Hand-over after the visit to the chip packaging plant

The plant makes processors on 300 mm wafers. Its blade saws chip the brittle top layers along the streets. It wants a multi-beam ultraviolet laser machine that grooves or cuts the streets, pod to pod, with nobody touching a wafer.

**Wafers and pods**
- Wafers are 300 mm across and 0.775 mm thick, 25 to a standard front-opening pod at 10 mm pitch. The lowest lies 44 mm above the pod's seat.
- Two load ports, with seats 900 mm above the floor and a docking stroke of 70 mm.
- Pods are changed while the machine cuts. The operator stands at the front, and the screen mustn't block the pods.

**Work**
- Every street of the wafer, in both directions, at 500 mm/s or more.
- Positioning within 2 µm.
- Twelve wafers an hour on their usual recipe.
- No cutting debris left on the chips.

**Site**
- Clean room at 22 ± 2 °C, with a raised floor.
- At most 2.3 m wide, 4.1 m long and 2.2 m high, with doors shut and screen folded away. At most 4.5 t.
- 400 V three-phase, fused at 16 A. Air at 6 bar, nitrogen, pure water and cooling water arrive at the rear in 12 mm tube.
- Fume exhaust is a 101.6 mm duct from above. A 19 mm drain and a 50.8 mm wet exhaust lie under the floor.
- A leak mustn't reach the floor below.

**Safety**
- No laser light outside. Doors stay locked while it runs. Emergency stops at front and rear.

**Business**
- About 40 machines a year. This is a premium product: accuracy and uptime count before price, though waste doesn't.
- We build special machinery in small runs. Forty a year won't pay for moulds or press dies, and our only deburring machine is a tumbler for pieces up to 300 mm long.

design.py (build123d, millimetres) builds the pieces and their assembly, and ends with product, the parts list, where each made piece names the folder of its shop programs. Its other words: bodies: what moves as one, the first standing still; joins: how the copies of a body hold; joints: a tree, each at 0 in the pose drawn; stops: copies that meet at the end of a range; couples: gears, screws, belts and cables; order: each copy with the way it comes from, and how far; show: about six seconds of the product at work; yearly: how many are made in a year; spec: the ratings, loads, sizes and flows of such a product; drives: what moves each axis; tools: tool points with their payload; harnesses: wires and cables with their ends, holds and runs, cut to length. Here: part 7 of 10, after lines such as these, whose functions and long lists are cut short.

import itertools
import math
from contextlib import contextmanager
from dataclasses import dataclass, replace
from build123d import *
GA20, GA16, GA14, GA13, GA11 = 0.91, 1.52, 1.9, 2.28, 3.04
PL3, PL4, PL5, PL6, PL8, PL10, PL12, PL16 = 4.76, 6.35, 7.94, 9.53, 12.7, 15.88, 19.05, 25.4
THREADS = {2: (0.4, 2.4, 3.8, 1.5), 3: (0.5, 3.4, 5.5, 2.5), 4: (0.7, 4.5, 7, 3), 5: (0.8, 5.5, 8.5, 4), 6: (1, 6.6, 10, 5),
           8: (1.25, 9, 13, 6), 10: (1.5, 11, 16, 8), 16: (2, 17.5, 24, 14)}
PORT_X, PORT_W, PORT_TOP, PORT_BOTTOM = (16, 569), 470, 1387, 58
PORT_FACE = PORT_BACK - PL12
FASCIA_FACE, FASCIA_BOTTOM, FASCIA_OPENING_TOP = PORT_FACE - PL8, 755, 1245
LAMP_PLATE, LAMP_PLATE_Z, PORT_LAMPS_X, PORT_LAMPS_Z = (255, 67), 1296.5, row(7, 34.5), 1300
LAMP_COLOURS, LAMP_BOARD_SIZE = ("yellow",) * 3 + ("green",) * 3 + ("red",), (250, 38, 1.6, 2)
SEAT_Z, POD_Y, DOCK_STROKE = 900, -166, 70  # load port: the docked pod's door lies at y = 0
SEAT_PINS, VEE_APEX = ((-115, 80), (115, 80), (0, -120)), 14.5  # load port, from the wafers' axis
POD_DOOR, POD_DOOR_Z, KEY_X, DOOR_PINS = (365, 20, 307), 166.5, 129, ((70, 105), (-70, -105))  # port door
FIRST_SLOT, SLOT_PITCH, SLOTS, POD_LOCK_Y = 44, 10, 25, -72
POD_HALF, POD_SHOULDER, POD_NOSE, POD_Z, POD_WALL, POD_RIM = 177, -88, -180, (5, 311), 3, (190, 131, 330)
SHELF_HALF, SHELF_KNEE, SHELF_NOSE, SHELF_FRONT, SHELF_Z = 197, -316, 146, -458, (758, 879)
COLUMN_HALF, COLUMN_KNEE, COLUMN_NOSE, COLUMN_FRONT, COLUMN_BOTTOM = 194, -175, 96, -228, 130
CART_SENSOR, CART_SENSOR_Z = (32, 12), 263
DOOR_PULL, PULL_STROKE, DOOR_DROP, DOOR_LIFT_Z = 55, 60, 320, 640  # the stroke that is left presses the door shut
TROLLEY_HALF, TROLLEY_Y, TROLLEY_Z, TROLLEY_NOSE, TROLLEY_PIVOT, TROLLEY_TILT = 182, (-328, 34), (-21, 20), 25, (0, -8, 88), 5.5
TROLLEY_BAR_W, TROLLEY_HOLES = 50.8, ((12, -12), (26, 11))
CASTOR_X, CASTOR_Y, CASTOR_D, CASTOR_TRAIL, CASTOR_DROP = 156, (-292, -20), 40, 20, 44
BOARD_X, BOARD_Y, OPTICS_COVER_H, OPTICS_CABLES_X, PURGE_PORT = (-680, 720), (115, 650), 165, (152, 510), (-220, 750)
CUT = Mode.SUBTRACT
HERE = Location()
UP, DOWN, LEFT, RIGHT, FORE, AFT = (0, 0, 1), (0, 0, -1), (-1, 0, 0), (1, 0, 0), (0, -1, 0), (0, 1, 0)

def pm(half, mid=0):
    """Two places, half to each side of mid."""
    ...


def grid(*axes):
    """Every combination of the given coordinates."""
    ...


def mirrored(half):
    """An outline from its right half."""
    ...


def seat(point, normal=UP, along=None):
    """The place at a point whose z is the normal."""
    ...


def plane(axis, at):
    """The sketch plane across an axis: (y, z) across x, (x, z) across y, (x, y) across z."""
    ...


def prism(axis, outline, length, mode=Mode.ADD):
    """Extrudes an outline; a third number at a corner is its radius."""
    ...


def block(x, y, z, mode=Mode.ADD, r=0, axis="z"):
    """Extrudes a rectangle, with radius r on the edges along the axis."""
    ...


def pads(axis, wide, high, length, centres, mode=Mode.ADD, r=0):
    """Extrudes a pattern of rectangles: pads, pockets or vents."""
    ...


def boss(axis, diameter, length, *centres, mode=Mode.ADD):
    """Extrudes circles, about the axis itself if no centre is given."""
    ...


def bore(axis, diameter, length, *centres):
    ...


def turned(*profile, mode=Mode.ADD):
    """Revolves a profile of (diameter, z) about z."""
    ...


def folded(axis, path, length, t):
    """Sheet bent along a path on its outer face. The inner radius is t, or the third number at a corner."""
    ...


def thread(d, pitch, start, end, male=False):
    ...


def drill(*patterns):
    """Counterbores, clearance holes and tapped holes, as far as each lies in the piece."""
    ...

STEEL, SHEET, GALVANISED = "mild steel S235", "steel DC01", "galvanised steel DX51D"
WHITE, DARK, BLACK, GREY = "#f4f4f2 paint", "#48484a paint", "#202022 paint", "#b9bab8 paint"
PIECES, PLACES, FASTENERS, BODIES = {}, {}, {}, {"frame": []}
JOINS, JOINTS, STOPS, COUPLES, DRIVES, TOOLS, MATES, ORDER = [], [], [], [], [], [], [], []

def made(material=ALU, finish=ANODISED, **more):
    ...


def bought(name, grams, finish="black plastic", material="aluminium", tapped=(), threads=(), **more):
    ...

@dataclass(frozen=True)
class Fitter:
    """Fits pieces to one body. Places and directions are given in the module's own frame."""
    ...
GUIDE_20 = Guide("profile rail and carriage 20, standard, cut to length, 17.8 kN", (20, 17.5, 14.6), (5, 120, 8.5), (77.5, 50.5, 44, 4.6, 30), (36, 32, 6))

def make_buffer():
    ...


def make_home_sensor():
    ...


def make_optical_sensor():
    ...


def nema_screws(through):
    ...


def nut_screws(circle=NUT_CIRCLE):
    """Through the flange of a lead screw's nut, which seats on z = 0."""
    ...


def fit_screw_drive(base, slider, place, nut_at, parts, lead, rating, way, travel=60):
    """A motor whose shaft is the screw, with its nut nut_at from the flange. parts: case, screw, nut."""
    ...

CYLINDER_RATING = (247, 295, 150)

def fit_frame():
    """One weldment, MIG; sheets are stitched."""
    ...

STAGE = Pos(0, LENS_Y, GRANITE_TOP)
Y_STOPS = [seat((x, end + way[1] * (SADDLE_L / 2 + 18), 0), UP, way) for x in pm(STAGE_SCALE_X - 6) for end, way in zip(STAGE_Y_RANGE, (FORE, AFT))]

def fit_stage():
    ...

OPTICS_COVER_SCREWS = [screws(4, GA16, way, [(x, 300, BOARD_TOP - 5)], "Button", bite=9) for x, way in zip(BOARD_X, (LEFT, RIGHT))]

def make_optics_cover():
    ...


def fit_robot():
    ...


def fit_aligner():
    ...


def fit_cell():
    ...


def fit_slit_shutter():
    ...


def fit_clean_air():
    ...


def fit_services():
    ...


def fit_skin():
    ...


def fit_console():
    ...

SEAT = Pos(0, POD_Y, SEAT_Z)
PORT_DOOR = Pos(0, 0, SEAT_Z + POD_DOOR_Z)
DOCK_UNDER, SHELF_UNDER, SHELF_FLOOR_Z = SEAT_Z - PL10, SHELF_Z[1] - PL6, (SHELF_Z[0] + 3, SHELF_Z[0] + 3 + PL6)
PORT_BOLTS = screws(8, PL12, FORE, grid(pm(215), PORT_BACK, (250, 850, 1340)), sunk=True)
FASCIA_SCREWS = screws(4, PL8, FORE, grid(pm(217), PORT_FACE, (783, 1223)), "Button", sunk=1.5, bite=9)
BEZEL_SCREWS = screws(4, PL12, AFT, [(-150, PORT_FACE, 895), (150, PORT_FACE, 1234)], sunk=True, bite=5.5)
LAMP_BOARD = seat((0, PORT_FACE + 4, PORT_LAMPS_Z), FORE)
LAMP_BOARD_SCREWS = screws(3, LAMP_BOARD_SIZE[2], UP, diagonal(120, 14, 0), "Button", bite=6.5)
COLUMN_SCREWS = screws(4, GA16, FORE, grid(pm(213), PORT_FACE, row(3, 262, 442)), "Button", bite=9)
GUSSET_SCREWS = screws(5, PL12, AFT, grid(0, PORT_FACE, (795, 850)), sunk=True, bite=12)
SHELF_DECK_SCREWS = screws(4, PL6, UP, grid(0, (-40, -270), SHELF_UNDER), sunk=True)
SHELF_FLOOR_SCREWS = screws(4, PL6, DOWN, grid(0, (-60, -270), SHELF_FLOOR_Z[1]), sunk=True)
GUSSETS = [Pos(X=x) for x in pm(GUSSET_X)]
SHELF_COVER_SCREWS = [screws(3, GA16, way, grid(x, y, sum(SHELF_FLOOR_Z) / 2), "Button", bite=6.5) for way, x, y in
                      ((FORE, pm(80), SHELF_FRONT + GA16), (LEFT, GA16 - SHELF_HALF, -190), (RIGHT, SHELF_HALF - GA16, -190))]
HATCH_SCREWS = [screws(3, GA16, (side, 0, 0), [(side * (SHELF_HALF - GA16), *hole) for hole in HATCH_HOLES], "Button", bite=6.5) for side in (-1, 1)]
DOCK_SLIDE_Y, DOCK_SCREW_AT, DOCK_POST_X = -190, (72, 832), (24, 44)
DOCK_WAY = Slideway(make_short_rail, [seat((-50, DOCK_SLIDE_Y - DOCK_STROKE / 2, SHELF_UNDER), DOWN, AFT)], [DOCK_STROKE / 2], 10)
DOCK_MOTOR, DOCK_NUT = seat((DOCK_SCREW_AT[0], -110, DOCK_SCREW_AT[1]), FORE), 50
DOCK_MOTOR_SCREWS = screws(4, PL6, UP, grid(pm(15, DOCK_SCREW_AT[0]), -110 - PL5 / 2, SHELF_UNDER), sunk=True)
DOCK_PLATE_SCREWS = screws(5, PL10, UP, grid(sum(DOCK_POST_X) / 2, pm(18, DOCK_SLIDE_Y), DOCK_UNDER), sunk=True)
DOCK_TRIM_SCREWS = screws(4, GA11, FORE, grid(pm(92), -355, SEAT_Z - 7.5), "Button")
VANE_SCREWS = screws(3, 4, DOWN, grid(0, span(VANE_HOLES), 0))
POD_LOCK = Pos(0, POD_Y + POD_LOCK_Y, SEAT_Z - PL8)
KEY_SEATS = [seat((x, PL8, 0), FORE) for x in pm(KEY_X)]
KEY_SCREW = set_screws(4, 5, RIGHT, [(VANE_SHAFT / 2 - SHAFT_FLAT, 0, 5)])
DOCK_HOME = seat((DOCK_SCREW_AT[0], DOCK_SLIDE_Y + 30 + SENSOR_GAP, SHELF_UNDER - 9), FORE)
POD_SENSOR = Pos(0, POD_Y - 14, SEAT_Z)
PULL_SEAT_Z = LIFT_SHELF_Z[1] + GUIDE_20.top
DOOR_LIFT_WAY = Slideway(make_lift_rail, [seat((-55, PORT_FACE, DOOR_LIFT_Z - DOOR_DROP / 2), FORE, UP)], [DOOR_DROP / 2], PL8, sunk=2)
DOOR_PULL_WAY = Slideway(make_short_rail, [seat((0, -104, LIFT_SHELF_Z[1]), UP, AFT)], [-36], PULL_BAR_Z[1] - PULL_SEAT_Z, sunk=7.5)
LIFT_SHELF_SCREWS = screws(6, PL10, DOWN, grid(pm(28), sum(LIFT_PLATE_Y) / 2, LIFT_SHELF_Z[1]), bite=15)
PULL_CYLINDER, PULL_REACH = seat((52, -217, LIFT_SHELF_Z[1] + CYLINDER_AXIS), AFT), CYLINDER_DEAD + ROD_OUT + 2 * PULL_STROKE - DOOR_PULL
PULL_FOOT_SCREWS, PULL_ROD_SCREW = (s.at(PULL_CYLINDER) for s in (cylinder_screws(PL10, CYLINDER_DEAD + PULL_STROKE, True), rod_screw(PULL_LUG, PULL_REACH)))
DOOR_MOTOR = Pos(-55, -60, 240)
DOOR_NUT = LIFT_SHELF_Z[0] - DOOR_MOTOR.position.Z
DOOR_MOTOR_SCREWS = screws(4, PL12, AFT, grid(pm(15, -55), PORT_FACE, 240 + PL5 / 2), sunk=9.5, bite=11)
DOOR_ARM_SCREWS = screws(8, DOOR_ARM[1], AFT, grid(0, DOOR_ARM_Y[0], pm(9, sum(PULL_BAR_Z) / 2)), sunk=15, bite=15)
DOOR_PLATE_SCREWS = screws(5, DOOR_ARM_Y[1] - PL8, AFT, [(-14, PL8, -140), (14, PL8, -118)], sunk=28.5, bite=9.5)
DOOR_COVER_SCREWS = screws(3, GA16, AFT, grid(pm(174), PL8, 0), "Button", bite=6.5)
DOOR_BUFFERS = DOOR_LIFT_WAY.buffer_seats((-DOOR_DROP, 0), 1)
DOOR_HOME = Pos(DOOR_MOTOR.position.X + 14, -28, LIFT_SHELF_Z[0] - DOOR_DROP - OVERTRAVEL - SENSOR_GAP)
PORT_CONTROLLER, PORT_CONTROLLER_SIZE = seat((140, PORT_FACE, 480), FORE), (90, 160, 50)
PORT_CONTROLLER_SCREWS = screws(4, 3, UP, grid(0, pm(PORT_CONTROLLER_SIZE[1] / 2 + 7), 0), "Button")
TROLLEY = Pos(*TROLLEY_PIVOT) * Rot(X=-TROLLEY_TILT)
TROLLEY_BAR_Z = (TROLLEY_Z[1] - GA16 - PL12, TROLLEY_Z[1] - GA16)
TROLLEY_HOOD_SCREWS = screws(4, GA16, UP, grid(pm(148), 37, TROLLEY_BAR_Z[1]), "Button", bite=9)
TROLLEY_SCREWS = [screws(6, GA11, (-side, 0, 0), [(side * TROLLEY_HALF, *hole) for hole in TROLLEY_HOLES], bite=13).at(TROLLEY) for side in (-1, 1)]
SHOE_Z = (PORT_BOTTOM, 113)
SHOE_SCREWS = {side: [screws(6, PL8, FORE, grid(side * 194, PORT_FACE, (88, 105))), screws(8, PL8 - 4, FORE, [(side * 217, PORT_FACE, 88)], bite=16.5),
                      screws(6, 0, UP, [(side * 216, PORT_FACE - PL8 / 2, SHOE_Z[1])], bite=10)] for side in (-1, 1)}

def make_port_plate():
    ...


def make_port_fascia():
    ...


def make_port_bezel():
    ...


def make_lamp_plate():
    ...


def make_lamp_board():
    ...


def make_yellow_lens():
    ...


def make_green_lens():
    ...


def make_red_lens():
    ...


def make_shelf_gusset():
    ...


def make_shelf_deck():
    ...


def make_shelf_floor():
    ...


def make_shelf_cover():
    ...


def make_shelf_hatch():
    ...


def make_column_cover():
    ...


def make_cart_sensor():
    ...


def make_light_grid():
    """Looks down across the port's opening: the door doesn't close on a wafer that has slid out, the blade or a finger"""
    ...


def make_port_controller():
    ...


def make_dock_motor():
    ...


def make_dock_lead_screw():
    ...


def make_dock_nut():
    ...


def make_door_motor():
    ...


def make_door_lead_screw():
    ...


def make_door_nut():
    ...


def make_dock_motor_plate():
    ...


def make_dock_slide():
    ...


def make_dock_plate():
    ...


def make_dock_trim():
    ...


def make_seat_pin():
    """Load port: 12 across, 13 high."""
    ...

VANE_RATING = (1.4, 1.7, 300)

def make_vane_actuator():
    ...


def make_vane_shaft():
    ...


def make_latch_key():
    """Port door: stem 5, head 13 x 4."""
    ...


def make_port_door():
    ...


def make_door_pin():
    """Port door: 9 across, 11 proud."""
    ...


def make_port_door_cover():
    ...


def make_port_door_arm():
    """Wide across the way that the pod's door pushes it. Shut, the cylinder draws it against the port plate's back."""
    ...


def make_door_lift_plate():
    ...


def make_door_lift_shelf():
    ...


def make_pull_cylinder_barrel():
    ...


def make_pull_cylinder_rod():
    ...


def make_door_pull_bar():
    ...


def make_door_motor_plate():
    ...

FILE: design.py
@made(finish="#77787a paint")
def make_right_port_shoe():
    with BuildPart() as p:
        block((TROLLEY_HALF, PORT_W / 2), (FASCIA_FACE, PORT_FACE), SHOE_Z)
        block((204, 231), (FASCIA_FACE, FASCIA_FACE + 4), (PORT_BOTTOM + 5, 100), CUT, r=4, axis="y")
        drill(*SHOE_SCREWS[1], TROLLEY_SCREWS[1])
    return p.part


@made(finish="#77787a paint")
def make_left_port_shoe():
    with BuildPart() as p:
        add(mirror(make_right_port_shoe(), Plane.YZ, mode=Mode.PRIVATE))
    return p.part


@made(STEEL, DARK)
def make_trolley_cheek():
    with BuildPart() as p:
        (front, back), (bottom, top) = TROLLEY_Y, TROLLEY_Z
        prism("x", [(front, bottom), (back, bottom), (back, top), (front, top, TROLLEY_NOSE)], GA11)
        bore("x", THREADS[6][1], GA11, *TROLLEY_HOLES)
    return p.part


@made(STEEL, DARK)
def make_trolley_bar():
    with BuildPart() as p:
        block(pm(TROLLEY_HALF - GA11), (-8, TROLLEY_BAR_W - 8), TROLLEY_BAR_Z)
        bore("z", 8, TROLLEY_BAR_Z, *grid(pm(CASTOR_X), 0))
        drill(TROLLEY_HOOD_SCREWS)
    return p.part


@made(SHEET, DARK)
def make_trolley_hood():
    with BuildPart() as p:
        (front, _), (bottom, top) = TROLLEY_Y, TROLLEY_Z
        folded("x", [(front, bottom), (front, top, TROLLEY_NOSE - GA16), (10, top)], pm(TROLLEY_HALF - GA11 - 0.3), GA16)
        drill(TROLLEY_HOOD_SCREWS.at(Pos(Y=CASTOR_Y[0])))
    return p.part


CASTOR = "swivel castor 40 with stem M8 x 15, 40 kg"

@bought(CASTOR, 70, "chrome", "steel", threads=[thread(8, 1.25, (0, 0, 0), (0, 0, 15), True)])
def make_castor_fork():
    with BuildPart() as p:
        turned((0, 15), (8, 15), (8, 0), (30, 0), (30, -12), (0, -12))
        prism("x", [(14, -12), (10, -30), (4 - CASTOR_TRAIL, -CASTOR_DROP - 8, 5), (-8 - CASTOR_TRAIL, -CASTOR_DROP - 2, 5), (-20, -12)], 25)
        block(21, 80, (-70, -20), CUT)
        boss("x", 6, 28, (-CASTOR_TRAIL, -CASTOR_DROP))
    return p.part


@bought(CASTOR, 25, material="PA6")
def make_castor_wheel():
    with BuildPart() as p:
        boss("x", CASTOR_D, 19)
        fillet(p.edges().filter_by(GeomType.CIRCLE), 4)
        bore("x", 6.1, 19)
    return p.part


# ---- The pod, about the wafers' axis on the plane of the pins' feet

POD = "front-opening pod for 25 wafers of 300"
POD_BLACK = dict(finish="#1d1d1f plastic", material="PC", prop=True)


def pod_body(inset, z, mode=Mode.ADD):
    half, front = POD_HALF - inset, POD_RIM[1] + 2 * inset
    with BuildSketch(plane("z", z[0])) as plan:
        with BuildLine():
            ThreePointArc((-half, POD_SHOULDER + inset / 2), (0, POD_NOSE + inset), (half, POD_SHOULDER + inset / 2))
            Polyline((half, POD_SHOULDER + inset / 2), (half, front), (-half, front), (-half, POD_SHOULDER + inset / 2))
        make_face()
    extrude(plan.sketch, z[1] - z[0], dir=UP, mode=mode)


@bought(POD, 2270, "#7a2412 clear plastic", "PC", prop=True)
def make_pod_shell():
    with BuildPart() as p:
        pod_body(0, POD_Z)
        fillet(p.edges().group_by(Axis.Z)[-1], 4)
        block(pm(POD_RIM[0]), (POD_RIM[1], -POD_Y), (POD_Z[0], POD_RIM[2]), r=14, axis="y")
        pod_body(POD_WALL, (24, POD_Z[1] - POD_WALL), CUT)
        block(pm(POD_HALF - POD_WALL), (POD_RIM[1], -POD_Y), (24, POD_Z[1] - POD_WALL), CUT)
        block(POD_DOOR[0] + 2, (-POD_Y - POD_DOOR[1] - 0.5, -POD_Y), pm(POD_DOOR[2] / 2 + 1, POD_DOOR_Z), CUT, r=11, axis="y")
        for x, y in SEAT_PINS:  # FOUP base: radial vees of 90 degrees
            with Locations(Pos(x, y, VEE_APEX - 10 * math.sqrt(2)) * Rot(Z=math.degrees(math.atan2(y, x))) * Rot(X=45)):
                Box(56, 20, 20, mode=CUT)
        block(5.3, pm(7, POD_LOCK_Y), (0, 6), CUT)
        bore("z", 16, (5.9, 11), (0, POD_LOCK_Y))
        wall = POD_HALF - POD_WALL  # wafer slots 300: a comb on each wall
        pads("z", 18, 70, (FIRST_SLOT - 20, FIRST_SLOT + SLOTS * SLOT_PITCH), grid(pm(wall - 9), 0))
        pads("y", 18, 2.5, 70, grid(pm(wall - 27), tuple(FIRST_SLOT - 1.25 + k * SLOT_PITCH for k in range(SLOTS))))
    return p.part


@bought(POD, 60, "#746a69 plastic", "PC", prop=True)
def make_pod_card_holder():
    with BuildPart() as p:
        prism("z", mirrored([(82, -150), (82, POD_NOSE - 6, 10)]), (POD_Z[0], 54))
        pads("z", 3, 4, (POD_Z[0], 54), grid(pm(68), POD_NOSE - 6), CUT)  # seams of the card's window
        pod_body(0, POD_Z, CUT)
    return p.part


@bought(POD, 220, **POD_BLACK)
def make_pod_flange():
    with BuildPart() as p:
        turned((0, POD_Z[1]), (170, POD_Z[1]), (160, 322), (90, 323), (90, 329), (0, 329))
        block(142, 142, (329, 336), r=10)
        pads("z", 12, 12, (329, 336), grid(pm(71), pm(30)) + grid(pm(30), pm(71)), CUT)
        turned((0, 326), (34, 336), (0, 336), mode=CUT)
    return p.part


@bought(POD, 160, **POD_BLACK)
def make_pod_handle():
    """A disc on the pod's side at z = 0, with a grip across a well for the fingers."""
    with BuildPart() as p:
        turned((0, 0), (142, 0), (142, 3), (138, 3), (138, 5), (142, 5), (142, 10), (136, 14), (0, 14))
        block(88, 60, (6, 14), CUT, r=3)
        prism("y", mirrored([(58, 14), (50, 33, 6)]), 14)
        prism("y", mirrored([(44, 14), (40, 26, 3)]), 14, CUT)
    return p.part


@bought(POD, 1100, "#33120d plastic", "PC", prop=True)
def make_pod_door():
    """FOUP door: its outer face is y = 0."""
    with BuildPart() as p:
        block(POD_DOOR[0], (-POD_DOOR[1], 0), POD_DOOR[2], r=10, axis="y")
        pads("y", 5.3, 14, (-6, 0), grid(pm(KEY_X), 0), CUT)
        bore("y", 16, (-11, -5.95), *grid(pm(KEY_X), 0))
        bore("y", 9.1, (-12, 0), *DOOR_PINS)
    return p.part


def fit_door_opener(m, tag):
    lift = m.joint(f"{tag} door lift", "slide", DOWN, (0, DOOR_DROP), (0, PORT_FACE, DOOR_LIFT_Z), after={f"{tag} door pull": DOOR_PULL})
    pull = lift.joint(f"{tag} door pull", "slide", AFT, (0, DOOR_PULL), (0, -104, PULL_SEAT_Z))
    DOOR_LIFT_WAY.fit(m, lift)
    for place in DOOR_BUFFERS:
        m.at(place).put(make_buffer, travel=20)
    lift.put(make_door_lift_plate, FORE, DOOR_LIFT_WAY.load)
    with m.group(f"{tag} pull slide", FORE, 80):
        lift.put(make_door_lift_shelf)
        DOOR_PULL_WAY.fit(lift, pull)
        pull.put(make_door_pull_bar, UP, DOOR_PULL_WAY.load)
        lift.motor(pull, PULL_CYLINDER, make_pull_cylinder_barrel, make_pull_cylinder_rod, UP, CYLINDER_RATING)
        lift.screw(PULL_FOOT_SCREWS)
        pull.screw(PULL_ROD_SCREW)
    lift.screw(LIFT_SHELF_SCREWS)
    m.put(make_door_motor_plate, FORE, DOOR_MOTOR_SCREWS)
    fit_screw_drive(m, lift, DOOR_MOTOR, DOOR_NUT, (make_door_motor, make_door_lead_screw, make_door_nut), 8, (120, 170, 80, True), DOWN, 420)
    m.screw(nema_screws(PL5).at(DOOR_MOTOR))
    m.at(DOOR_HOME).put(make_home_sensor, DOWN)
    lift.screw_each(nut_screws().at(DOOR_MOTOR * Pos(Z=DOOR_NUT)))
    pull.stop(0, pull.put(make_port_door_arm, AFT, DOOR_ARM_SCREWS), f"Port plate-{len(PLACES['Port plate'])}")
    leaf = pull.at(PORT_DOOR)
    with m.group(f"{tag} port door", FORE):
        plate = leaf.put(make_port_door)
        for x, z in DOOR_PINS:
            leaf.put(make_door_pin, FORE, at=seat((x, 0, z), FORE), press=plate)
        for k, place in enumerate(KEY_SEATS, 1):
            fit_key(leaf.at(place), f"{tag} key {k}")
        leaf.put(make_port_door_cover, AFT, DOOR_COVER_SCREWS)
    leaf.screw(DOOR_PLATE_SCREWS)
    MATES.append([plate, "port door", leaf.point((0, 0, 0)), leaf.way(FORE)])
    return leaf


def fit_key(m, name):
    key = m.joint(name, "hinge", UP, (0, 90))
    with m.group(name, DOWN):
        m.motor(key, HERE, make_vane_actuator, make_vane_shaft, DOWN, VANE_RATING)
        key.put(make_latch_key, UP, KEY_SCREW)
    m.screw(VANE_SCREWS)


def fit_dock(m, tag):
    dock = m.joint(f"{tag} dock", "slide", FORE, (0, DOCK_STROKE), (-50, DOCK_SLIDE_Y, SHELF_UNDER - GUIDE_20.top))
    for place in GUSSETS:
        m.at(place).put(make_shelf_gusset, FORE, GUSSET_SCREWS)
    with m.group(f"{tag} dock slide", FORE, 320):
        m.put(make_shelf_deck)
        DOCK_WAY.fit(m, dock)
        dock.put(make_dock_slide, DOWN, DOCK_WAY.load)
        m.put(make_dock_motor_plate, DOWN, DOCK_MOTOR_SCREWS)
        fit_screw_drive(m, dock, DOCK_MOTOR, DOCK_NUT, (make_dock_motor, make_dock_lead_screw, make_dock_nut), 8, (90, 130, 50), DOWN, 160)
        m.screw(nema_screws(PL5).at(DOCK_MOTOR))
        m.at(DOCK_HOME).put(make_home_sensor, DOWN)
        dock.screw_each(nut_screws().at(DOCK_MOTOR * Pos(Z=DOCK_NUT)))
        with m.group(f"{tag} dock plate"):
            plate = dock.put(make_dock_plate)
            pins = [dock.put(make_seat_pin, at=SEAT * Pos(*point), press=plate) for point in SEAT_PINS]
            dock.put(make_dock_trim, FORE, DOCK_TRIM_SCREWS)
            dock.at(POD_SENSOR).put(make_optical_sensor, DOWN)
            fit_key(dock.at(POD_LOCK), f"{tag} pod lock")
        dock.screw(DOCK_PLATE_SCREWS)
    m.screw(SHELF_DECK_SCREWS.at(*GUSSETS))
    m.put(make_shelf_floor, FORE, SHELF_FLOOR_SCREWS.at(*GUSSETS), travel=320)
    m.put(make_shelf_cover, FORE, *SHELF_COVER_SCREWS, travel=470)
    dock.tool(plate, SEAT.position, 3.2)  # 25 wafers
    MATES.append([plate, "load port", m.point(SEAT.position), m.way(UP)])
    return dock.at(SEAT), pins


def fit_trolley(m, tag):
    t, cheek_x = m.at(TROLLEY), TROLLEY_HALF - GA11 / 2
    with t.group(f"{tag} trolley", FORE):
        cheek = t.put(make_trolley_cheek, at=Pos(X=-cheek_x))
        bars = [t.put(make_trolley_bar, RIGHT, at=Pos(Y=y) * Rot(Z=turn), weld=cheek) for y, turn in zip(CASTOR_Y, (0, 180))]
        t.put(make_trolley_cheek, RIGHT, at=Pos(X=cheek_x), weld=bars)
        t.put(make_trolley_hood, UP, TROLLEY_HOOD_SCREWS.at(Pos(Y=CASTOR_Y[0])))
        for point in grid(pm(CASTOR_X), CASTOR_Y, TROLLEY_BAR_Z[0]):
            castor = t.at(Pos(*point))
            castor.unit(make_castor_fork, DOWN, (castor.at(Pos(0, -CASTOR_TRAIL, -CASTOR_DROP)), make_castor_wheel))
    m.screw(*TROLLEY_SCREWS)


def fit_port(x, tag, in_use):
    """in_use: the port's door holds the pod's; otherwise the pod is shut and ready to leave."""
    m = Fitter(Pos(X=x))
    with m.group(f"{tag} load port", FORE, 100):
        back = m.put(make_port_plate)
        m.put(make_light_grid, DOWN, glue=back)
        m.put(make_port_bezel, FORE, BEZEL_SCREWS)
        m.at(LAMP_BOARD).put(make_lamp_board, UP, LAMP_BOARD_SCREWS)
        m.at(PORT_CONTROLLER).put(make_port_controller, UP, PORT_CONTROLLER_SCREWS)
        leaf = fit_door_opener(m, tag)
        pod, pins = fit_dock(m, tag)
    m.screw(PORT_BOLTS)
    for side, make in ((-1, make_left_port_shoe), (1, make_right_port_shoe)):
        m.put(make, FORE, *SHOE_SCREWS[side])
    with m.group(f"{tag} column cover", FORE, 250):
        cover = m.put(make_column_cover)
        m.put(make_cart_sensor, AFT, at=Pos(0, COLUMN_FRONT, CART_SENSOR_Z), glue=cover)
    m.screw(COLUMN_SCREWS)
    fit_trolley(m, tag)
    with m.group(f"{tag} fascia", [(0, -30, 0), (0, 0, 170), (0, -450, 0)]):
        fascia = m.put(make_port_fascia)
        plate = m.put(make_lamp_plate, FORE, glue=fascia)
        lenses = {"yellow": make_yellow_lens, "green": make_green_lens, "red": make_red_lens}
        for along, colour in zip(PORT_LAMPS_X, LAMP_COLOURS):
            m.put(lenses[colour], FORE, at=seat((along, FASCIA_FACE, PORT_LAMPS_Z), FORE), snap=plate)
    m.screw(FASCIA_SCREWS)
    for side, pattern in zip((-1, 1), HATCH_SCREWS):
        m.put(make_shelf_hatch, [(8 * side, 0, 0), (0, -460, 0)], pattern, at=Pos(X=side * (SHELF_HALF - GA16 / 2)))
    handles = [(pod.at(Pos(side * POD_HALF, 2, 168) * Rot(X=32) * seat((0, 0, 0), (side, 0, 0))), make_pod_handle) for side in (-1, 1)]
    drawn_back = {name: [0, 20, 0] for body in ("door pull", "key 1", "key 2") for name in BODIES[f"{tag} {body}"]}  # the port's door, while the pod is set down
    shell, *_ = pod.unit(make_pod_shell, [(0, 0, 12), (0, -400, 0)], (pod, make_pod_card_holder), (pod, make_pod_flange), *handles,
                         (leaf if in_use else replace(leaf, body=pod.body), make_pod_door), aside=drawn_back)
    JOINS.extend([shell, pin, "rests"] for pin in pins)


# ======== The machine, in the order in which it is built ========

fit_frame()
fit_stage()
fit_services()
Fitter(STAGE).put(make_optics_cover, UP, *OPTICS_COVER_SCREWS, travel=OPTICS_COVER_H)
fit_slit_shutter()
fit_aligner()
fit_robot()
fit_cell()
fit_clean_air()
fit_skin()
fit_port(PORT_X[0], "left", in_use=False)
fit_port(PORT_X[1], "right", in_use=True)
fit_console()


# ======== Cables and hoses; all ========
#
# Supplies
#   400 V three-phase, 9 A   gland, main switch, main breaker 10 A, transformer (Mains, Transformer); PE goes to the frame's stud first
#   230 V three-phase, 16 A  transformer to four breakers C10. Q1: two contactors in series, then the servo drives (Cabinet power).
#                            Q2: laser supply. Q3: 24 V supply, computer, filter fan, door fan. Q4: chiller, dust collector (their cords)
#   24 V logic, 12 A         the switching supply's first output to the fuse block; a fuse each for safety relay and drive logic, for the
#                            bus module (Cabinet control), and for each port's controller (Port feeds)
#   24 V motors, 17 A        its second output, through the third pole of both contactors, to the fuse block; a fuse for each stepper drive
#                            (Cabinet control) and for each port's motors (Port feeds)
#   Air, 6 bar               union 2, regulator with check valve, ejectors, valve island, receiver. Ejectors, air pads and isolators are fed
#                            without power; cylinders and ports lie behind the island's safety exhaust valve
#   Vacuum                   ejectors 1 to 4: cutting chuck, spin table, aligner chuck, hand
#   Nitrogen                 union 1, regulator; on to purge cone, optics cover and pressure can
#   Water and resin          inlet valve 1 and the pressure can, over its valves to the nozzles; drain and mist go down through the deck
#   Coolant and fume         inlet valves 2 and 3 to the chiller, and that over the beam dump to the laser head; debris hood, fume duct,
#                            dust collector, exhaust stack
# Loads, by their drive or input (and harness)
#   Servo drive 1            both y motors and the x motor, with their read heads (Stage right, Stage left)
#   Servo drive 2            chuck (Stage right), aligner (Aligner)
#   Servo drives 3 and 4     robot lift with brake, shoulder, elbow, wrist (Robot); spin (Cell)
#   Stepper drive 1, 4.4 A   two filter blades (Optics), both nozzles (Cell)
#   Stepper drive 2, 5.2 A   two filter blades, splitter wheel, focus with brake (Optics)
#   Bus module, 4.5 A        attenuator, power meter, height sensor, the dump's thermal switch, the laser's leak sensor (Optics); the bund's
#                            leak sensor and the three inlet valves, which any of the three leak sensors shuts (Water guard);
#                            lights, code reader (Aligner); lift sensor, column fan,
#                            hand valve and sensors (Robot); leak sensor, can valves, spin lift switches (Cell); valves (Air plate)
#   Port controllers         door and dock motors, their sensors, light grid, cart and pod sensors, latch and door air, lamp board
#   Computer                 drive bus, laser gate, microscope, edge cameras, ports; monitor and keyboard by HDBaseT, scanner socket (Console)
#   Safety relay             three stops and six guard locks in two channels, reset, keys and signal lamps (Safety); the slit's switch in two
#                            channels (Aligner); the beam shutter's switches (Optics); the contactors' mirror contacts.
#                            At a stop it at once drops the laser's diodes in two channels (Laser interlock) and the beam shutter, which its
#                            spring closes, exhausts the cylinders (Air plate) and halts the servo drives; after 0.5 s it drops their
#                            torque and both contactors, each by an output of its own.
#                            While the slit isn't shut it drops the beam shutter alone, and the diodes too unless that reports shut.
#                            It drops shutter and diodes when the chiller's or the collector's contact opens, as both do if Q4 trips (Utility interlock)

PLUGS = {"M8": (30, 10), "M12": (40, 14), "M17": (52, 20), "M23": (64, 26), "RJ45": (22, 0), "USB-A": (24, 0), "C13": (44, 0),
         "pluggable": (10, 0),
         "Micro-Fit": (8, 0), "JST": (3, 0), "ferrule": (5, 0), "ring": (11, 0)}  # length out of the socket, and diameter of a round socket
COLOURS = ("brown", "black", "grey", "blue", "white", "pink", "red", "violet", "orange", "yellow", "green")
POWER, CONTROL, SIGNAL, FINE, FINE_POWER = "2.5 mm2 600 V", "0.75 mm2", "AWG22", "AWG26 PTFE", "AWG24 PTFE 600 V"
MAINS_CABLE, CORD, SUPPLY_CABLE = ("4x2.5 rubber cable 600 V", 13), ("3x1 cable 600 V", 6.5), ("4x0.75 cable", 6.5)
MOTOR_CABLE, SERVO_CABLE, ENCODER_CABLE = ("4x0.5 screened chain cable 600 V", 6), ("8x0.34 screened chain cable 600 V", 7), ("6x0.1 screened chain cable", 4.3)
STEPPER_CABLE, BLADE_CABLE, SENSOR_CABLE = ("8x0.25 screened cable", 6), ("8x0.08 cable", 3.5), ("4x0.14 chain cable", 3.2)
BRAKED_SERVO_CABLE, PORT_MOTOR_CABLE, KEYBOARD_CABLE = ("10x0.34 screened cable 600 V", 7.5), ("6x0.25 cable", 5), ("USB cable", 3.2)
HAND_CABLE, THIN_CABLE, SAFETY_CABLE = ("6x0.14 chain cable", 4.3), ("3x0.08 cable", 2), ("6x0.14 cable", 4.3)
BUS_CABLE, USB_CABLE, UMBILICAL, FIBRE = ("Cat6", 5), ("USB cable", 4.5), ("6x2.5 screened laser cable", 14), ("fibre", 1.2)
CONSOLE_CABLE = ("Cat6", 4.5)  # HDBaseT
HOSE_4, HOSE_6, HOSE_10, HOSE_12, TWIN_HOSE = ("PU hose 4x2.5", 4), ("PU hose 6x4", 6), ("PU hose 10x7", 10), ("PU hose 12x9", 12), ("PU twin hose 3x1.8", 6)
PURE_HOSE, COILED_HOSE, DRAIN_HOSE = ("PFA hose 4x2.5", 4), ("PU hose 3x1.8", 3), ("PFA hose 19x16", 19)
FUME_HOSE, MIST_HOSE = ("PU hose 38x32", 38), ("PU hose 57x50", 57)
DC, MOTOR_NETS, STEPPER_NETS = ("+24V", "0V"), ("U", "V", "W", "PE"), ("A+", "A-", "B+", "B-")
SERIAL_NETS, SINE_NETS = ("5V", "GND", "D+", "D-"), ("5V", "GND", "SIN+", "SIN-", "COS+", "COS-")
MOTOR_DC = ("MOTOR_24V", "MOTOR_0V")
SHUTTER_NETS = ("SHUTTER+", "SHUTTER-", "SHUTTER_TEST", "SHUTTER_SHUT", "SHUTTER_OPEN")
SLIT_NETS, LASER_NETS = ("SLIT_A0", "SLIT_B0", "SLIT_A1", "SLIT_B1"), ("LASER_A+", "LASER_A-", "LASER_B+", "LASER_B-")
EXHAUST_NETS = ("EXHAUST_A", "EXHAUST_B", "EXHAUST_0V", "EXHAUST_OK")
UTILITY_NETS = ("UTILITY_TEST", "COOLANT_OK", "SUCTION_OK")
GUARD_NETS = (SHUTTER_NETS, SLIT_NETS, EXHAUST_NETS, LASER_NETS, UTILITY_NETS)  # on a terminal block of their own, which has no permanent 24 V
HARNESSES, WIRING_FEATURES = [], {}


@dataclass(eq=False)
class Station:
    """An end, which its cable leaves along way, or a hold, which the cables pass along way. A new hold lies where move takes its run."""
    table: str
    words: dict
    at: Vector = None
    way: Vector = None
    plug: float = 0
    move: dict = None
    bare: bool = False  # a tie that goes round its piece, and so needs no bridge

    @property
    def free(self):
        """Where the free length begins."""
        return self.at + self.way * self.plug


def placed(copy):
    name, number = copy.rsplit("-", 1)
    return Fitter(PLACES[name][int(number) - 1])


def feature(copy, kind, size, at, way):
    own = Fitter(placed(copy).frame.inverse())
    WIRING_FEATURES.setdefault(copy.rsplit("-", 1)[0], set()).add((kind, size, tuple(round(v, 2) for v in own.point(at)), tuple(own.way(way))))
